Our benchtop centrifuge needs a fixed-angle rotor for labs that pellet cells and precipitates in 50 mL bottles. It takes eight of our round-bottomed bottles: 29 mm across, 104 to 107 mm long, with a 27 mm cap, 70 g full. I want at least 25,000 x g at the bottom of the bottle, at the drive's top speed of 16,500 rpm. At least 8 mm of bottle must stand out to grip. Users balance opposite bottles to within 6 g. It needs a lid to keep the draught off; the caps hold the sample, so no certified containment.

The chamber gives you 220 mm of swept diameter and 125 mm above the rotor's base. Keep it under 5 kg empty. The shaft is fixed. From the rotor's base plane up, it has a 30 mm pilot for 36 mm, then a cone of 70 degrees included. Its M6 x 1 tapped hole opens at 46.75 mm. Two 6 mm drive pins, 56 mm apart, stand 9 mm above the base plane. Labs already have our 10 mm hex-socket T-wrench, used at 5 N m. I don't want a fastened lid on a rotor that isn't held to the shaft, or one tied down while perched on the pins. No small loose parts either.

It gets spills, mild detergent, 70% ethanol, a 2 °C cold room and the autoclave at 121 °C. It will be tested with the centrifuge to IEC 61010-2-020, so keep whatever holds the bottles under a third of yield at full speed. We'll make 800 a year. We have a general machine shop with sheet metal and welding, and the usual outside firms for castings, forgings, mouldings, heat treatment, finishing, balancing and catalogue parts.

## Design

**What the speed does to everything**

At 16,500 rpm, ω = 1,728 rad/s. A full bottle with its mass centre at 63.5 mm radius pulls 0.070 × 1,728² × 0.0635 = 13.3 kN. Opposite bottles must cancel through solid metal, and every gram far out costs strength. The permitted 6 g difference amounts to 6 × 63.5 = 381 g mm, which the rotor's own errors must stay well below.

**Design decisions**

1. **Bottles at 25 degrees.** The inner edges of the mouths start at 33 mm radius, which leaves about 6.3 mm of web between neighbours below the lead-ins. With the same cavity depth, 15 degrees puts the bottle's end at 82.1 mm and gives 25,000 x g, with no margin. At 45 degrees the end reaches 113 mm, and with its wall the rotor sweeps about 232 mm, too much for the chamber. At 25 degrees the end is at 94 mm: 1,728² × 0.094 / 9.81 = 28,600 x g.

2. **Cavities that support the bottle.** Each bore is 29.4 mm with a hemispherical floor, so the plastic lies on metal along its wall and end. The play is 0.4 mm. The depth is 92.7 mm, so the shortest bottle stands 11.3 mm proud on the radial line and 10.3 mm at its sides.

3. **A conical skirt.** A plain cylinder around these cavities would weigh about 6 kg. The skirt instead follows the bottles at 25.5 degrees and turns under them with an 18 mm nose radius. The outer wall is 2.5 mm at the collar, 3.1 mm low on the skirt and 2.8 mm at its thinnest round the nose. The middle stays solid to carry the opposing pulls.

4. **Aluminium 7075-T6 for the body.** A free ring at the 96.9 mm outer radius sees ρω²r² = 2,810 × 1,728² × 0.0969² = 79 MPa before bottles are added. I estimate a peak of about 107 MPa with them. A third of yield is 168 MPa for 7075-T6 but only about 92 MPa for 6061-T6, so 6061 loses. A billet this thick may yield at only 360 MPa, which still allows 120. Steel would weigh nearly three times as much.

5. **One screw for lid and rotor.** A shaft screw plus a separate lid knob would allow a fastened lid on a loose rotor. Here a single M6 bolt runs from the wrench to the shaft, and the lid has no other fastening. The bolt enters the shaft by 8 mm. On a rotor perched on the 9 mm pins it falls 1 mm short, even with its springs pressed as far as the stop allows.

6. **Springs plus a stop.** At 4.3 kN the bolt's 27 mm neck stretches only about 0.03 mm, and I expect the hub to sink about 0.02 mm at speed, so a plain stiff screw could lose much of its load. Six disc springs, in three nested pairs, hold 1,960 N after 0.8 mm of travel, two thirds of what they have; 0.02 mm hardly changes that. Then the sleeve nut lands on the thrust cone's tube, which the user feels as a steep rise in torque.

7. **The lid carries only its seal.** If the lid took the whole 4.3 kN, its estimated 61 MPa at 0.8 kN would scale to about 330 MPa. So the springs and the stop send the rest into the hub, and the lid stays 0.15 mm clear of the rim as drawn. The shim washer may take 0.05 mm of that, which leaves 0.1 mm for the lengths of body, cone, nut and lid together; their tolerances must be set to suit before release. The 2.5 mm O-ring is squeezed 2.5 − 1.8 − 0.15 = 0.55 mm, or 22%, and fills 4.91 / 5.85 = 84% of its space.

8. **A dished lid.** A knob on top of the crown would reach 122 mm, barely inside the chamber, and lengthen the bolt. Sunk in a dish, knob and bolt head stay below the 110.7 mm crown. The raised ring clears the cap of a 107 mm bottle by about 1 mm.

9. **Centring by a lip.** The lid's 132.1 mm lip fits a 131.9 mm collar. A lid of about 0.22 kg that sits 0.1 mm off centre adds 22 g mm, small beside 381.

10. **Screw materials.** At 5 N m the thread takes about 2.0 N m, the spring face 1.3, the knob's washer 0.9 and the stop 0.8. The bolt's 4.8 mm neck then sees 4,300 / 18.1 = 238 MPa of tension and 93 MPa of shear, 290 MPa combined. That needs cold-drawn 316 of class A4-80, which yields at 600 MPa. Knob, nut and cone are 303, which turns easily.

**Making 800 a year**

- **Body:** turned from billet, drive seat first, because the cavities are then cut with the body held by that seat. The funnel is square to the cavities, so drills enter cleanly before the bores and round floors are finished on a tilted indexer. The pilot is bored to 30.03 mm to allow for the anodising. Forging dies would not pay at this number.
- **Lid:** turned on top, then held by its straight band while lip, seal face, groove and vault are cut in one chucking. Shallow cones let the tool follow. Anodised, then laser-marked.
- **Knob and thrust cone:** turned from round bar, passivated.
- **Bolt and sleeve nut:** turned from 10 mm hexagon bar, which supplies the wrench flats; passivated.
- **Bought:** FKM O-ring 122 × 2.5; disc springs 18 × 8.2 × 1; a PVDF washer below the lid; a PEEK shim washer below the knob, 1.6 mm thick within 0.05 mm.
- **Outside:** anodising and passivating, laser-marking of the lid, then balancing of the finished body.

**Assembly**

1. Stretch the O-ring 1.3% into the lid's groove.
2. Put the PVDF washer on the nut's spigot, pass the spigot up through the lid, and add the PEEK washer and the knob.
3. Screw the bolt through knob and nut with heat-proof thread locker and tighten to 5 N m, holding the nut by its hexagon.
4. Stack the springs on the cone's tube in alternating nested pairs, the top pair with its inner edge up. Wind the cone past the bolt's end thread onto the neck, where it floats.
5. Load the body, lower the lid, run the screw in by the knob and finish with the wrench.

**Check against the brief**

- Eight bottles, 104 to 107 mm long: met, with the lid closed.
- 8 mm to grip: met, 10.3 mm at the lowest place.
- 25,000 x g: met, 28,600 at 16,500 rpm.
- 220 × 125 mm of room: met, 194 × 110.7 mm.
- Under 5 kg empty: met, about 4.3 kg.
- Shaft: met; 30 mm pilot for 36 mm, 70-degree cone, 8 mm of M6 thread; the drive holes are 6.2 mm by 10 mm deep, 56 mm apart.
- Under a third of yield: not shown yet; 107 MPa estimated against about 120 for a billet this thick. The peak must be worked out with the cavities and drive holes in, against the yield left after repeated autoclaving, then tested. The IEC test is also to come.
- 6 g imbalance: to be tested on the balanced rotor; the lid's share is small.
- Wrench at 5 N m: met at the expected friction. If all friction fell to 0.1, the neck would reach about 380 MPa and the stop tube 155 MPa. The tube's chamfered end would see about 210 MPa, over the 190 MPa I allow for 303, so it may bed in. The cone and nut need a stronger steel, such as the bolt's, and then a test.
- No fastened lid on a loose rotor, no tie-down on the pins: met. A user can still forget to tighten the screw. So the lid is to be laser-marked "Tighten with the wrench before every run", in 4 mm letters round the 7 mm flat of its crown; the marking isn't in the model yet. The laser bleaches the dye in the anodising, so there is no label to come off. Before release, a screw left undone, or run in by hand but not wrenched, must be tested at speed in the closed centrifuge.
- No small loose parts: met; the screw, washers, springs and cone stay with the lid.
- Draught: the rim is sealed but the hub is not. Drying is to be tested.
- Cleaning, cold and 121 °C: materials chosen for it, repeated cycles to be tested. It is autoclaved with the lid off. Bleach and alkali attack the anodising and must be ruled out in the instructions.

One hazard stays open in service: the PEEK washer sets the seal's squeeze and the lid's gap. An ordinary washer 0.2 mm out would shift the squeeze by 8 points and, if too thick, press the lid onto the rim, so the spare must be the same shim, and the service instructions must say so.

design.py (build123d, millimetres) builds the pieces and their assembly, and ends with product, the parts list, where each made piece names the folder of its shop programs. Its other words: bodies: what moves as one, the first standing still; joins: how the copies of a body hold; joints: a tree, each at 0 in the pose drawn; after: joints that move first; holds_by: the pair that keeps a setting, or hand, or load; loose: taken away before the rest moves; stops: copies that meet at the end of a range; followers: pushed along until they touch; springs: their two ends; order: each copy with the way it comes from, and how far; show: about six seconds of the product at work; stands: false if it is held, hung or bolted down; mounted: what a wall, door or bench holds; comes_out: pulls right out; spins: how it spins; prop: only held or worked on; hosted: borne by the machine named in part_of; part_of: the larger machine; yearly: how many are made in a year; spec: the ratings, loads, sizes and flows of such a product.

FILE: design.py
"""Fixed-angle centrifuge rotor, 8 x 50 mL, with its lid on and tied down."""
from math import cos, radians, sin, tan

from build123d import *


# Rotor body
PLACES, ANGLE = 8, 25
R_MIN, R_MAX = 33, 94
CAVITY_D = 29.4  # for the round-bottomed 50 mL bottle, 29 x 104 to 107
HEIGHT, COLLAR_H, RIM_R = 95, 8, 60.5
LIP_R, LIP_PLAY = 66.05, 0.1  # the collar centres the lid by its lip, also anodised and on a warm body
SKIRT_ANGLE, NOSE_R = 25.5, 18
WELL_R, WELL_Z, WELL_FILLET, BORE_D = 31, 66.5, 5, 13
# The maker's own drive seat: a pilot bore (H7), and a cone near the centre of mass that lets go at any friction under 0.7
HUB_D, HUB_DEPTH, SEAT_ANGLE = 30, 36, 35
HUB_OVER = 0.03  # the seat is bored over size, so that the pilot is H7 once anodised
# For the shaft's two drive pins, 6 x 9; while the rotor is perched on them the screw cannot reach its thread
DRIVE_HOLES, DRIVE_R, DRIVE_D, DRIVE_DEPTH = 2, 28, 6.2, 10
EDGE = 0.5

SIN, COS, TAN = sin(radians(ANGLE)), cos(radians(ANGLE)), tan(radians(ANGLE))
CAVITY_R, COLLAR_R, HUB_R = CAVITY_D / 2, LIP_R - LIP_PLAY, (HUB_D + HUB_OVER) / 2
MOUTH_R = R_MIN + CAVITY_R * COS
MOUTH_Z = HEIGHT - (RIM_R - MOUTH_R) * TAN
BALL_DEPTH = (R_MAX - CAVITY_R - MOUTH_R) / SIN  # from the mouth to the centre of the round floor
WELL_TOP = HEIGHT - (RIM_R - WELL_R) * TAN
SKIRT_TOP = HEIGHT - COLLAR_H
SKIRT_CORNER = COLLAR_R + SKIRT_TOP * tan(radians(SKIRT_ANGLE))
SEAT_TOP = HUB_DEPTH + (HUB_R - BORE_D / 2) / tan(radians(SEAT_ANGLE))
TURNS = [(k + 0.5) * 360 / PLACES for k in range(PLACES)]
MOUTHS = [Rot(0, 0, turn) * Pos(MOUTH_R, 0, MOUTH_Z) * Rot(0, -ANGLE, 0) for turn in TURNS]

# Lid, with z = 0 on its seal face
LID_R, LIP_H, LIP_FILLET, BAND_Z = 69, 4.5, 0.4, 6.5
CROWN_Z, CROWN_OUT, CROWN_IN, DISH_R = 15.5, 53, 46, 18
LAND_R, VAULT_IN, BOSS_R, LID_FILLET = 60.3, 45, 19, 2
LID_WALL, BOSS_H, LID_HOLE = 2.5, 1.5, 8.5
LID_GAP = 0.15  # the lid rests on its O-ring, clear of the rim, and so carries only the seal's 0.8 kN
VAULT_Z = CROWN_Z - LID_WALL
VAULT_OUT = LAND_R - VAULT_Z * TAN
RING_BORE, RING_CORD = 122, 2.5
# Stretched by 1.3%, the O-ring stays in; squeezed by 22%, it spreads to the outer flank, which backs it at speed
GROOVE_R, GROOVE_W, GROOVE_H = 61.8, 3, 1.8  # depth

# Tie-down screw: one bolt from the wrench to the drive shaft
THREAD, PITCH, TAP_DRILL, CLEAR_D, HEX_AF = 6, 1, 5, 6.2, 10  # ISO M6, as in the drive shaft
BOLT_L, BOLT_HEAD, HEAD_FILLET, THREAD_L, NECK_D, NECK_RAMP = 65, 4, 0.4, 18, 4.8, 1.2
SHANK_L, RUN_OUT = 20, 3  # threaded for the sleeve nut
KNOB_D, KNOB_H, CUP_D, CUP_H, CUP_FILLET = 25, 10, 20.5, 5.5, 0.8
KNURLS, KNURL_DEPTH, KNOB_EDGE, KNOB_ROUND = 80, 0.3, 1, 1.5
SPIGOT_D, SPIGOT_H, SOCKET_D, SOCKET_H = 8.2, 10.5, 8, 10  # of the sleeve nut
WASHER_D, WASHER_BORE, WASHER_T = 15, 8.4, 1.6
DISC_PAIRS, DISC_D, DISC_BORE, DISC_T, DISC_CONE, SPRING_TRAVEL = 3, 18, 8.2, 1, 0.4, 0.8
FLANGE_D, FLANGE_H, CONE_D, CONE_TIP, CONE_H = 18.5, 2, 12, 8, 5
# The cone's tube guides the springs, and is the screw's stop on the floor of the nut's socket
TUBE_D, TUBE_EDGE = SOCKET_D - 0.1, 0.2
# The cone's short thread lies so deep that it floats 9 on the neck: the bolt leaves the shaft before it meets it
KEEPER_DEPTH, KEEPER_L = 4.5, 3
ENGAGED, TORQUE = 8, 5000  # thread in the drive shaft; rated N mm on the wrench, for 4.3 kN on the seat

LID_Z = HEIGHT + LID_GAP
KNOB_Z = LID_Z + LID_WALL + WASHER_T
BOLT_Z = KNOB_Z + KNOB_H - CUP_H
NUT_Z = KNOB_Z - SPIGOT_H
STACK_Z, STACK_H = WELL_Z + FLANGE_H, DISC_PAIRS * (2 * DISC_T + DISC_CONE) - SPRING_TRAVEL
HEX_L = NUT_Z - STACK_Z - STACK_H
TUBE_TOP = FLANGE_H + STACK_H + SOCKET_H
LID_FLOAT = SPIGOT_H - LID_WALL - BOSS_H - 2 * WASHER_T
SQUEEZE = RING_CORD - GROOVE_H - LID_GAP

# A balanced pair of the user's bottles
BOTTLE_D, BOTTLE_L, CAP_D, CAP_H = 29, 104, 27, 10
LOADED = MOUTHS[::PLACES // 2]

RISING = Align.CENTER, Align.CENTER, Align.MIN


def corners(sketch, *points):
    """The corners of a half section at these (r, z)."""
    return [sketch.vertices().sort_by_distance((*point, 0))[0] for point in points]


def make_body():
    with BuildPart() as body:
        with BuildSketch(Plane.XZ) as half:
            Polygon((HUB_R, 0), (SKIRT_CORNER, 0), (COLLAR_R, SKIRT_TOP), (COLLAR_R, HEIGHT), (RIM_R, HEIGHT), (WELL_R, WELL_TOP),
                    (WELL_R, WELL_Z), (BORE_D / 2, WELL_Z), (BORE_D / 2, SEAT_TOP), (HUB_R, HUB_DEPTH), align=None)
            fillet(corners(half, (SKIRT_CORNER, 0)), NOSE_R)
            fillet(corners(half, (WELL_R, WELL_Z)), WELL_FILLET)
            chamfer(corners(half, (HUB_R, 0), (COLLAR_R, HEIGHT), (BORE_D / 2, WELL_Z)), EDGE)
        revolve(axis=Axis.Z)
        with Locations(*MOUTHS), Locations((0, 0, -BALL_DEPTH)):  # cavities, square to the funnel
            Cylinder(CAVITY_R, BOTTLE_L, align=RISING, mode=Mode.SUBTRACT)
            Sphere(CAVITY_R, mode=Mode.SUBTRACT)
        funnel = body.faces().sort_by(lambda face: len(face.inner_wires()))[-1]
        chamfer([edge for mouth in funnel.inner_wires() for edge in mouth.edges()], EDGE)
        with Locations(Plane.XY.reverse()), PolarLocations(DRIVE_R, DRIVE_HOLES):
            CounterSinkHole(DRIVE_D / 2, DRIVE_D / 2 + EDGE, DRIVE_DEPTH, 90)
    return body.part


def make_lid():
    with BuildPart() as lid:
        with BuildSketch(Plane.XZ) as half:
            Polygon((LID_HOLE / 2, -BOSS_H), (BOSS_R, -BOSS_H), (VAULT_IN, VAULT_Z), (VAULT_OUT, VAULT_Z), (LAND_R, 0),
                    (LIP_R, 0), (LIP_R, -LIP_H), (LID_R, -LIP_H), (LID_R, BAND_Z), (CROWN_OUT, CROWN_Z),
                    (CROWN_IN, CROWN_Z), (DISH_R, LID_WALL), (LID_HOLE / 2, LID_WALL), align=None)
            fillet(corners(half, (VAULT_OUT, VAULT_Z), (LID_R, BAND_Z)), LID_FILLET)
            fillet(corners(half, (LIP_R, 0)), LIP_FILLET)
            chamfer(corners(half, (LIP_R, -LIP_H), (LID_R, -LIP_H), (LID_HOLE / 2, -BOSS_H), (LID_HOLE / 2, LID_WALL)), EDGE)
        revolve(axis=Axis.Z)
        with BuildSketch():  # O-ring groove
            Circle(GROOVE_R + GROOVE_W)
            Circle(GROOVE_R, mode=Mode.SUBTRACT)
        extrude(amount=GROOVE_H, mode=Mode.SUBTRACT)
    return lid.part


def make_knob():
    """z = 0 on the face that presses the lid."""
    with BuildPart() as knob:
        with BuildSketch(Plane.XZ) as half:
            Polygon((CLEAR_D / 2, 0), (KNOB_D / 2, 0), (KNOB_D / 2, KNOB_H), (CUP_D / 2, KNOB_H),
                    (CUP_D / 2, KNOB_H - CUP_H), (CLEAR_D / 2, KNOB_H - CUP_H), align=None)
            fillet(corners(half, (KNOB_D / 2, KNOB_H)), KNOB_ROUND)
            fillet(corners(half, (CUP_D / 2, KNOB_H - CUP_H)), CUP_FILLET)
            chamfer(corners(half, (KNOB_D / 2, 0)), KNOB_EDGE)
            chamfer(corners(half, (CUP_D / 2, KNOB_H), (CLEAR_D / 2, KNOB_H - CUP_H)), EDGE)
        revolve(axis=Axis.Z)
        with BuildSketch():  # straight knurl
            with PolarLocations(KNOB_D / 2, KNURLS, start_angle=180 / KNURLS):
                RegularPolygon(KNURL_DEPTH, 4)
        extrude(amount=KNOB_H, mode=Mode.SUBTRACT)
    return knob.part


def make_bolt():
    """z = 0 under the head."""
    with BuildPart() as bolt:
        Cylinder(HEX_AF / 2 + 1, BOLT_HEAD, align=RISING)
        chamfer(bolt.edges().sort_by(Axis.Z)[-1], 0.6, 1)
        with BuildSketch():
            RegularPolygon(HEX_AF / 2, 6, major_radius=False)
        extrude(amount=BOLT_HEAD, mode=Mode.INTERSECT)
        with BuildSketch(Plane.XZ) as half:
            Polygon((0, 0), (THREAD / 2, 0), (THREAD / 2, NECK_RAMP - SHANK_L), (NECK_D / 2, -SHANK_L), (NECK_D / 2, THREAD_L - BOLT_L),
                    (THREAD / 2, THREAD_L - BOLT_L - NECK_RAMP), (THREAD / 2, -BOLT_L), (0, -BOLT_L), align=None)
            chamfer(corners(half, (THREAD / 2, -BOLT_L)), EDGE)
        revolve(axis=Axis.Z)
        fillet(bolt.edges().sort_by_distance((0, 0, 0))[0], HEAD_FILLET)
    return bolt.part


def make_nut():
    """z = 0 on the shoulder under the lid. Its spigot passes through the lid and clamps the knob against the bolt's head."""
    with BuildPart() as nut:
        with BuildSketch():
            RegularPolygon(HEX_AF / 2, 6, major_radius=False)
        extrude(amount=-HEX_L)
        Cylinder(SPIGOT_D / 2, SPIGOT_H, align=RISING)
        with Locations(nut.faces().sort_by(Axis.Z)[0]):
            CounterBoreHole(THREAD / 2, SOCKET_D / 2, SOCKET_H)
    return nut.part


def make_cone():
    """z = 0 on the face that bears on the well's floor. Wound past the bolt's thread, it keeps the springs captive."""
    with BuildPart() as cone:
        with BuildSketch(Plane.XZ) as half:
            Polygon((0, -CONE_H), (CONE_TIP / 2, -CONE_H), (CONE_D / 2, 0), (FLANGE_D / 2, 0), (FLANGE_D / 2, FLANGE_H),
                    (TUBE_D / 2, FLANGE_H), (TUBE_D / 2, TUBE_TOP), (0, TUBE_TOP), align=None)
            chamfer(corners(half, (TUBE_D / 2, TUBE_TOP)), TUBE_EDGE)
        revolve(axis=Axis.Z)
        tip, *_, top = cone.faces().sort_by(Axis.Z)
        with Locations(tip):
            CounterBoreHole(THREAD / 2, CLEAR_D / 2, KEEPER_DEPTH)
        with Locations(top):
            Hole(CLEAR_D / 2, CONE_H + TUBE_TOP - KEEPER_DEPTH - KEEPER_L)
    return cone.part


def make_washer():
    with BuildPart() as washer:
        Cylinder(WASHER_D / 2, WASHER_T, align=RISING)
        Hole(WASHER_BORE / 2)
    return washer.part


def make_disc_springs():
    """The stack as squeezed, to two thirds of its travel and 1960 N; the nested pairs face alternate ways."""
    pair = STACK_H / DISC_PAIRS
    rise = pair - 2 * DISC_T
    with BuildPart() as stack:
        with BuildSketch(Plane.XZ):
            for k in range(DISC_PAIRS):
                low, high = (DISC_BORE / 2, DISC_D / 2) if k % 2 else (DISC_D / 2, DISC_BORE / 2)
                z = k * pair
                Polygon((low, z), (high, z + rise), (high, z + pair), (low, z + pair - rise), align=None)
                with Locations((DISC_D / 2, z + DISC_T + k % 2 * rise)):  # the seam between the two discs
                    RegularPolygon(DISC_T / 5, 4, mode=Mode.SUBTRACT)
        revolve(axis=Axis.Z)
    return stack.part


def make_o_ring():
    """As it sits stretched in the groove."""
    with BuildPart() as ring:
        Torus(GROOVE_R - 0.1 + RING_CORD / 2, RING_CORD / 2)
    return ring.part


def make_bottle():
    """z = 0 at the centre of its round end."""
    with BuildPart() as bottle:
        Sphere(BOTTLE_D / 2)
        Cylinder(BOTTLE_D / 2, BOTTLE_L - BOTTLE_D / 2 - CAP_H, align=RISING)
        Cylinder(CAP_D / 2, BOTTLE_L - BOTTLE_D / 2, align=RISING)
    return bottle.part


if __name__ == "__main__":
    washer, bottle = make_washer(), make_bottle()
    assembly = Compound(children=[
        Location() * make_body(),  # Rotor body-1
        Pos(0, 0, LID_Z) * make_lid(),  # Lid-1
        Pos(0, 0, HEIGHT + (LID_GAP + GROOVE_H) / 2) * make_o_ring(),  # O-ring-1
        Pos(0, 0, KNOB_Z) * make_knob(),  # Knob-1
        Pos(0, 0, BOLT_Z) * make_bolt(),  # Bolt-1
        Pos(0, 0, KNOB_Z - WASHER_T) * washer,  # Thrust washer-1
        Pos(0, 0, NUT_Z) * washer,  # Washer-1
        Pos(0, 0, NUT_Z) * make_nut(),  # Sleeve nut-1
        Pos(0, 0, STACK_Z) * make_disc_springs(),  # Disc springs-1
        Pos(0, 0, WELL_Z) * make_cone(),  # Thrust cone-1
        *[mouth * Pos(0, 0, -BALL_DEPTH - CAVITY_R + BOTTLE_D / 2) * bottle for mouth in LOADED],  # Bottle
    ])

UP, DOWN = [0, 0, 1], [0, 0, -1]
WAYS = [list(Plane(mouth).z_dir) for mouth in LOADED]
LIFT, DRAW = 160, 95
UNDONE, SPRUNG, SEALED = (360 * travel / PITCH for travel in (ENGAGED, SPRING_TRAVEL, SQUEEZE))
ON_KNOB, ON_HEAD = [KNOB_D / 2, 0, KNOB_Z + KNOB_H - 3], [0, HEX_AF / 2, BOLT_Z + BOLT_HEAD / 2]
ON_CAP = list((LOADED[0] * Pos(-CAP_D / 2, 0, CAP_H / 2)).position)  # pinched along the radius, clear of its neighbours
CLAMPING = ["Disc springs-1", ["O-ring-1", "Rotor body-1"], ["Thrust washer-1", "Lid-1"], "greased thread in the drive shaft"]

product = {
    "name": "Fixed-angle centrifuge rotor, 8 x 50 mL",
    "yearly": 800,
    "part_of": "benchtop centrifuge",
    "stands": False, "mounted": ["Rotor body-1"],  # in use it is tied down on the drive shaft; off the shaft it stands on its base
    "pieces": {
        "Rotor body": {"folder": "body", "material": "aluminium 7075-T6", "finish": "black anodised"},
        "Lid": {"folder": "lid", "material": "aluminium 7075-T6", "finish": "#12418f blue anodised"},
        "Knob": {"folder": "knob", "material": "stainless steel 303", "finish": "stainless steel"},
        # Cold-drawn to class A4-80: it yields at 600 MPa, and its neck bears 290 at the rated torque
        "Bolt": {"folder": "bolt", "material": "stainless steel 316", "finish": "stainless steel", "threads": [
            {"male": True, "d": THREAD, "pitch": PITCH, "from": [0, 0, -BOLT_L], "to": [0, 0, THREAD_L - BOLT_L]},
            {"male": True, "d": THREAD, "pitch": PITCH, "from": [0, 0, -SHANK_L], "to": [0, 0, -RUN_OUT]}]},
        "Sleeve nut": {"folder": "nut", "material": "stainless steel 303", "finish": "stainless steel", "threads": [
            {"male": False, "d": THREAD, "pitch": PITCH, "from": [0, 0, SPIGOT_H], "to": [0, 0, SOCKET_H - HEX_L]}]},
        "Thrust cone": {"folder": "cone", "material": "stainless steel 303", "finish": "stainless steel", "threads": [
            {"male": False, "d": THREAD, "pitch": PITCH, "from": [0, 0, KEEPER_DEPTH - CONE_H], "to": [0, 0, KEEPER_DEPTH + KEEPER_L - CONE_H]}]},
        # Its thickness sets the O-ring's squeeze
        "Thrust washer": {"bought": "PEEK shim washer 8.4 x 15 x 1.6, thickness within 0.05", "material": "PEEK", "finish": "beige plastic"},
        "Washer": {"bought": "PVDF washer DIN 433, 8.4 x 15 x 1.6", "material": "PVDF", "finish": "white plastic"},
        "O-ring": {"bought": f"ORING {RING_BORE}x{RING_CORD}", "material": "rubber FKM", "finish": "black rubber"},
        "Disc springs": {"bought": "disc springs DIN 2093, 18 x 8.2 x 1, three nested pairs in series, free length 7.2, 1960 N at 6.4",
                         "material": "stainless spring steel 301", "finish": "stainless steel"},
        "Bottle": {"bought": "round-bottomed 50 mL bottle 29 x 104 with cap, filled", "material": "PP medical",
                   "finish": "white plastic", "grams": 70, "prop": True},
    },
    "bodies": {
        "rotor": ["Rotor body-1", "Bottle-2"],
        # The springs and both washers are captive but loose
        "cone": ["Thrust cone-1", "Disc springs-1"],
        "screw": ["Knob-1", "Bolt-1", "Thrust washer-1", "Washer-1", "Sleeve nut-1"],
        "lid": ["Lid-1", "O-ring-1"],
        "bottle": ["Bottle-1"],
    },
    "joins": [
        ["O-ring-1", "Lid-1", "press"],  # held by its own stretch on the groove's inner flank
        ["Bolt-1", "Sleeve nut-1", "glue"],
        ["Bottle-2", "Rotor body-1", "rests"],  # it slides out as the first bottle does
    ],
    "joints": [
        {"name": "lift", "type": "slide", "on": "rotor", "moves": "cone", "at": [0, 0, WELL_Z], "axis": UP,
         "range": [0, LIFT], "loose": True, "after": {"screw": UNDONE}},
        # Its thread runs in the drive shaft, while the cone lies still on the floor of the well
        {"name": "screw", "type": "screw", "on": "cone", "moves": "screw", "at": [0, 0, WELL_Z], "axis": UP,
         "pitch": PITCH, "range": [0, UNDONE], "hosted": True, "comes_out": True, "holds_by": ["Disc springs-1", "Sleeve nut-1"]},
        # The lid rides on the screw, is free to turn, and rises 0.5 on its O-ring before the washer lifts it
        {"name": "lid", "type": "slide", "on": "cone", "moves": "lid", "at": [0, 0, LID_Z], "axis": UP, "range": [0, ENGAGED - LID_FLOAT]},
        {"name": "bottle", "type": "slide", "on": "rotor", "moves": "bottle", "at": list(LOADED[0].position), "axis": WAYS[0],
         "range": [0, DRAW], "loose": True, "after": {"screw": UNDONE, "lift": LIFT}},
    ],
    "stops": [{"joint": "screw", "at": 0, "between": ["Sleeve nut-1", "Thrust cone-1"]}],
    "followers": [{"joint": "lid", "between": ["Lid-1", "Washer-1"], "toward": -1}],
    # The stack is free after 0.8 turns and then lies loose on the cone
    "springs": [{"copy": "Disc springs-1", "from": ["cone", [0, 0, STACK_Z]], "to": ["screw", [0, 0, STACK_Z + STACK_H]]}],
    "spins": {"axis": UP, "at": [0, 0, 0]},
    "order": [
        {"put": ["Rotor body-1"]},
        *[{"put": [f"Bottle-{k + 1}"], "from": way, "travel": DRAW} for k, way in enumerate(WAYS)],
        {"group": "lid", "steps": [
            {"put": ["Lid-1"]},
            {"put": ["O-ring-1"], "from": DOWN, "travel": 15},
            {"put": ["Washer-1"], "from": DOWN, "travel": 15},
            {"put": ["Sleeve nut-1"], "from": DOWN, "travel": 25},
            {"put": ["Thrust washer-1"], "from": UP, "travel": 20},
            {"put": ["Knob-1"], "from": UP, "travel": 25},
            {"put": ["Bolt-1"], "from": UP, "travel": 75},
            {"put": ["Disc springs-1"], "from": DOWN, "travel": 40},
            {"put": ["Thrust cone-1"], "from": DOWN, "travel": 50}]},  # wound on over the thread
        {"put": ["@lid"], "from": UP, "travel": 75},  # the last 8 mm are screwed into the shaft
    ],
    "show": [
        {"move": {"screw": UNDONE}, "seconds": 0.8}, {"move": {"lift": LIFT}, "seconds": 0.8},
        {"move": {"bottle": DRAW}, "seconds": 1}, {"move": {"bottle": 0}, "seconds": 1},
        {"move": {"lift": 0}, "seconds": 0.8}, {"move": {"screw": 0}, "seconds": 0.8},
        {"move": {"spin": 1080}, "seconds": 1.2, "steady": True},
    ],
    "spec": {
        "size": [194, 194, LID_Z + CROWN_Z], "grams": 4300, "rpm": 16500, "rcf": 28600,
        "mates": [["Bolt-1", "M6"]],
        # Wetted only by spills and washing. The bottles hold the sample: the lid seals the rim, but the hub has no seal.
        "wetted": ["Rotor body-1", "Lid-1", "O-ring-1", "Sleeve nut-1", "Washer-1", "Disc springs-1", "Thrust cone-1"],
        "meets": ["water", "ethanol", "autoclave"], "range_c": [2, 121],
        "loads": [{"joint": "screw", "newton_metres": TORQUE / 1000}],
        "acts": [
            # The rotor is turned a little on the shaft until the drive pins drop in
            {"act": "set rotor on shaft", "mate": "drive shaft", "grip": "Rotor body-1", "at": [R_MAX, 0, NOSE_R / 2],
             "by": ["weight"], "curve": [[0, -40], [SEAT_TOP, -40]], "source": "worked"},
            {"act": "tube into hole", "joint": "bottle", "from": DRAW, "to": 0, "grip": "Bottle-1", "at": ON_CAP, "hold": "Rotor body-1",
             "by": [["Bottle-1", "Rotor body-1"]], "curve": [[DRAW, -0.55], [0, -0.55]], "source": "worked"},
            {"act": "lower lid", "joint": "lift", "from": LIFT, "to": 0, "grip": "Knob-1", "at": ON_KNOB, "hold": "Rotor body-1",
             "by": [["Lid-1", "Rotor body-1"]], "curve": [[LIFT, -2.7], [0, -2.7]], "source": "worked"},
            {"act": "run screw in", "joint": "screw", "from": UNDONE, "to": SPRUNG, "grip": "Knob-1", "at": ON_KNOB, "hold": "Rotor body-1",
             "by": ["greased thread in the drive shaft"], "curve": [[UNDONE, 20], [SPRUNG, 20]], "source": "worked"},
            # The next two take a 10 mm T-handle socket wrench, a loose tool
            # The stop lands at 3.5 N m; the 10 degrees that the bolt then stretches are counted before 0
            {"act": "rotor fix", "joint": "screw", "from": SPRUNG, "to": 0, "grip": "Bolt-1", "at": ON_HEAD, "hold": "Rotor body-1",
             "by": CLAMPING, "curve": [[SPRUNG, 20], [SEALED, 750], [10, 3500], [0, TORQUE]], "source": "worked"},
            {"act": "rotor release", "joint": "screw", "from": 0, "to": UNDONE, "grip": "Bolt-1", "at": ON_HEAD, "hold": "Rotor body-1",
             "by": CLAMPING, "curve": [[0, 3650], [10, 2600], [SEALED, 530], [SPRUNG, 20], [UNDONE, 20]], "source": "worked"},
            {"act": "lift lid", "joint": "lift", "from": 0, "to": LIFT, "grip": "Knob-1", "at": ON_KNOB, "hold": "Rotor body-1",
             "by": [["Lid-1", "Rotor body-1"]], "curve": [[0, 2.7], [LIFT, 2.7]], "source": "worked"},
            {"act": "tube from hole", "joint": "bottle", "from": 0, "to": DRAW, "grip": "Bottle-1", "at": ON_CAP, "hold": "Rotor body-1",
             "by": [["Bottle-1", "Rotor body-1"]], "curve": [[0, 0.7], [DRAW, 0.7]], "source": "worked"},
            {"act": "lift rotor", "mate": "drive shaft", "grip": "Rotor body-1", "at": [R_MAX, 0, NOSE_R / 2],
             "by": ["weight"], "curve": [[0, 40], [SEAT_TOP, 40]], "source": "worked"},
        ],
    },
}
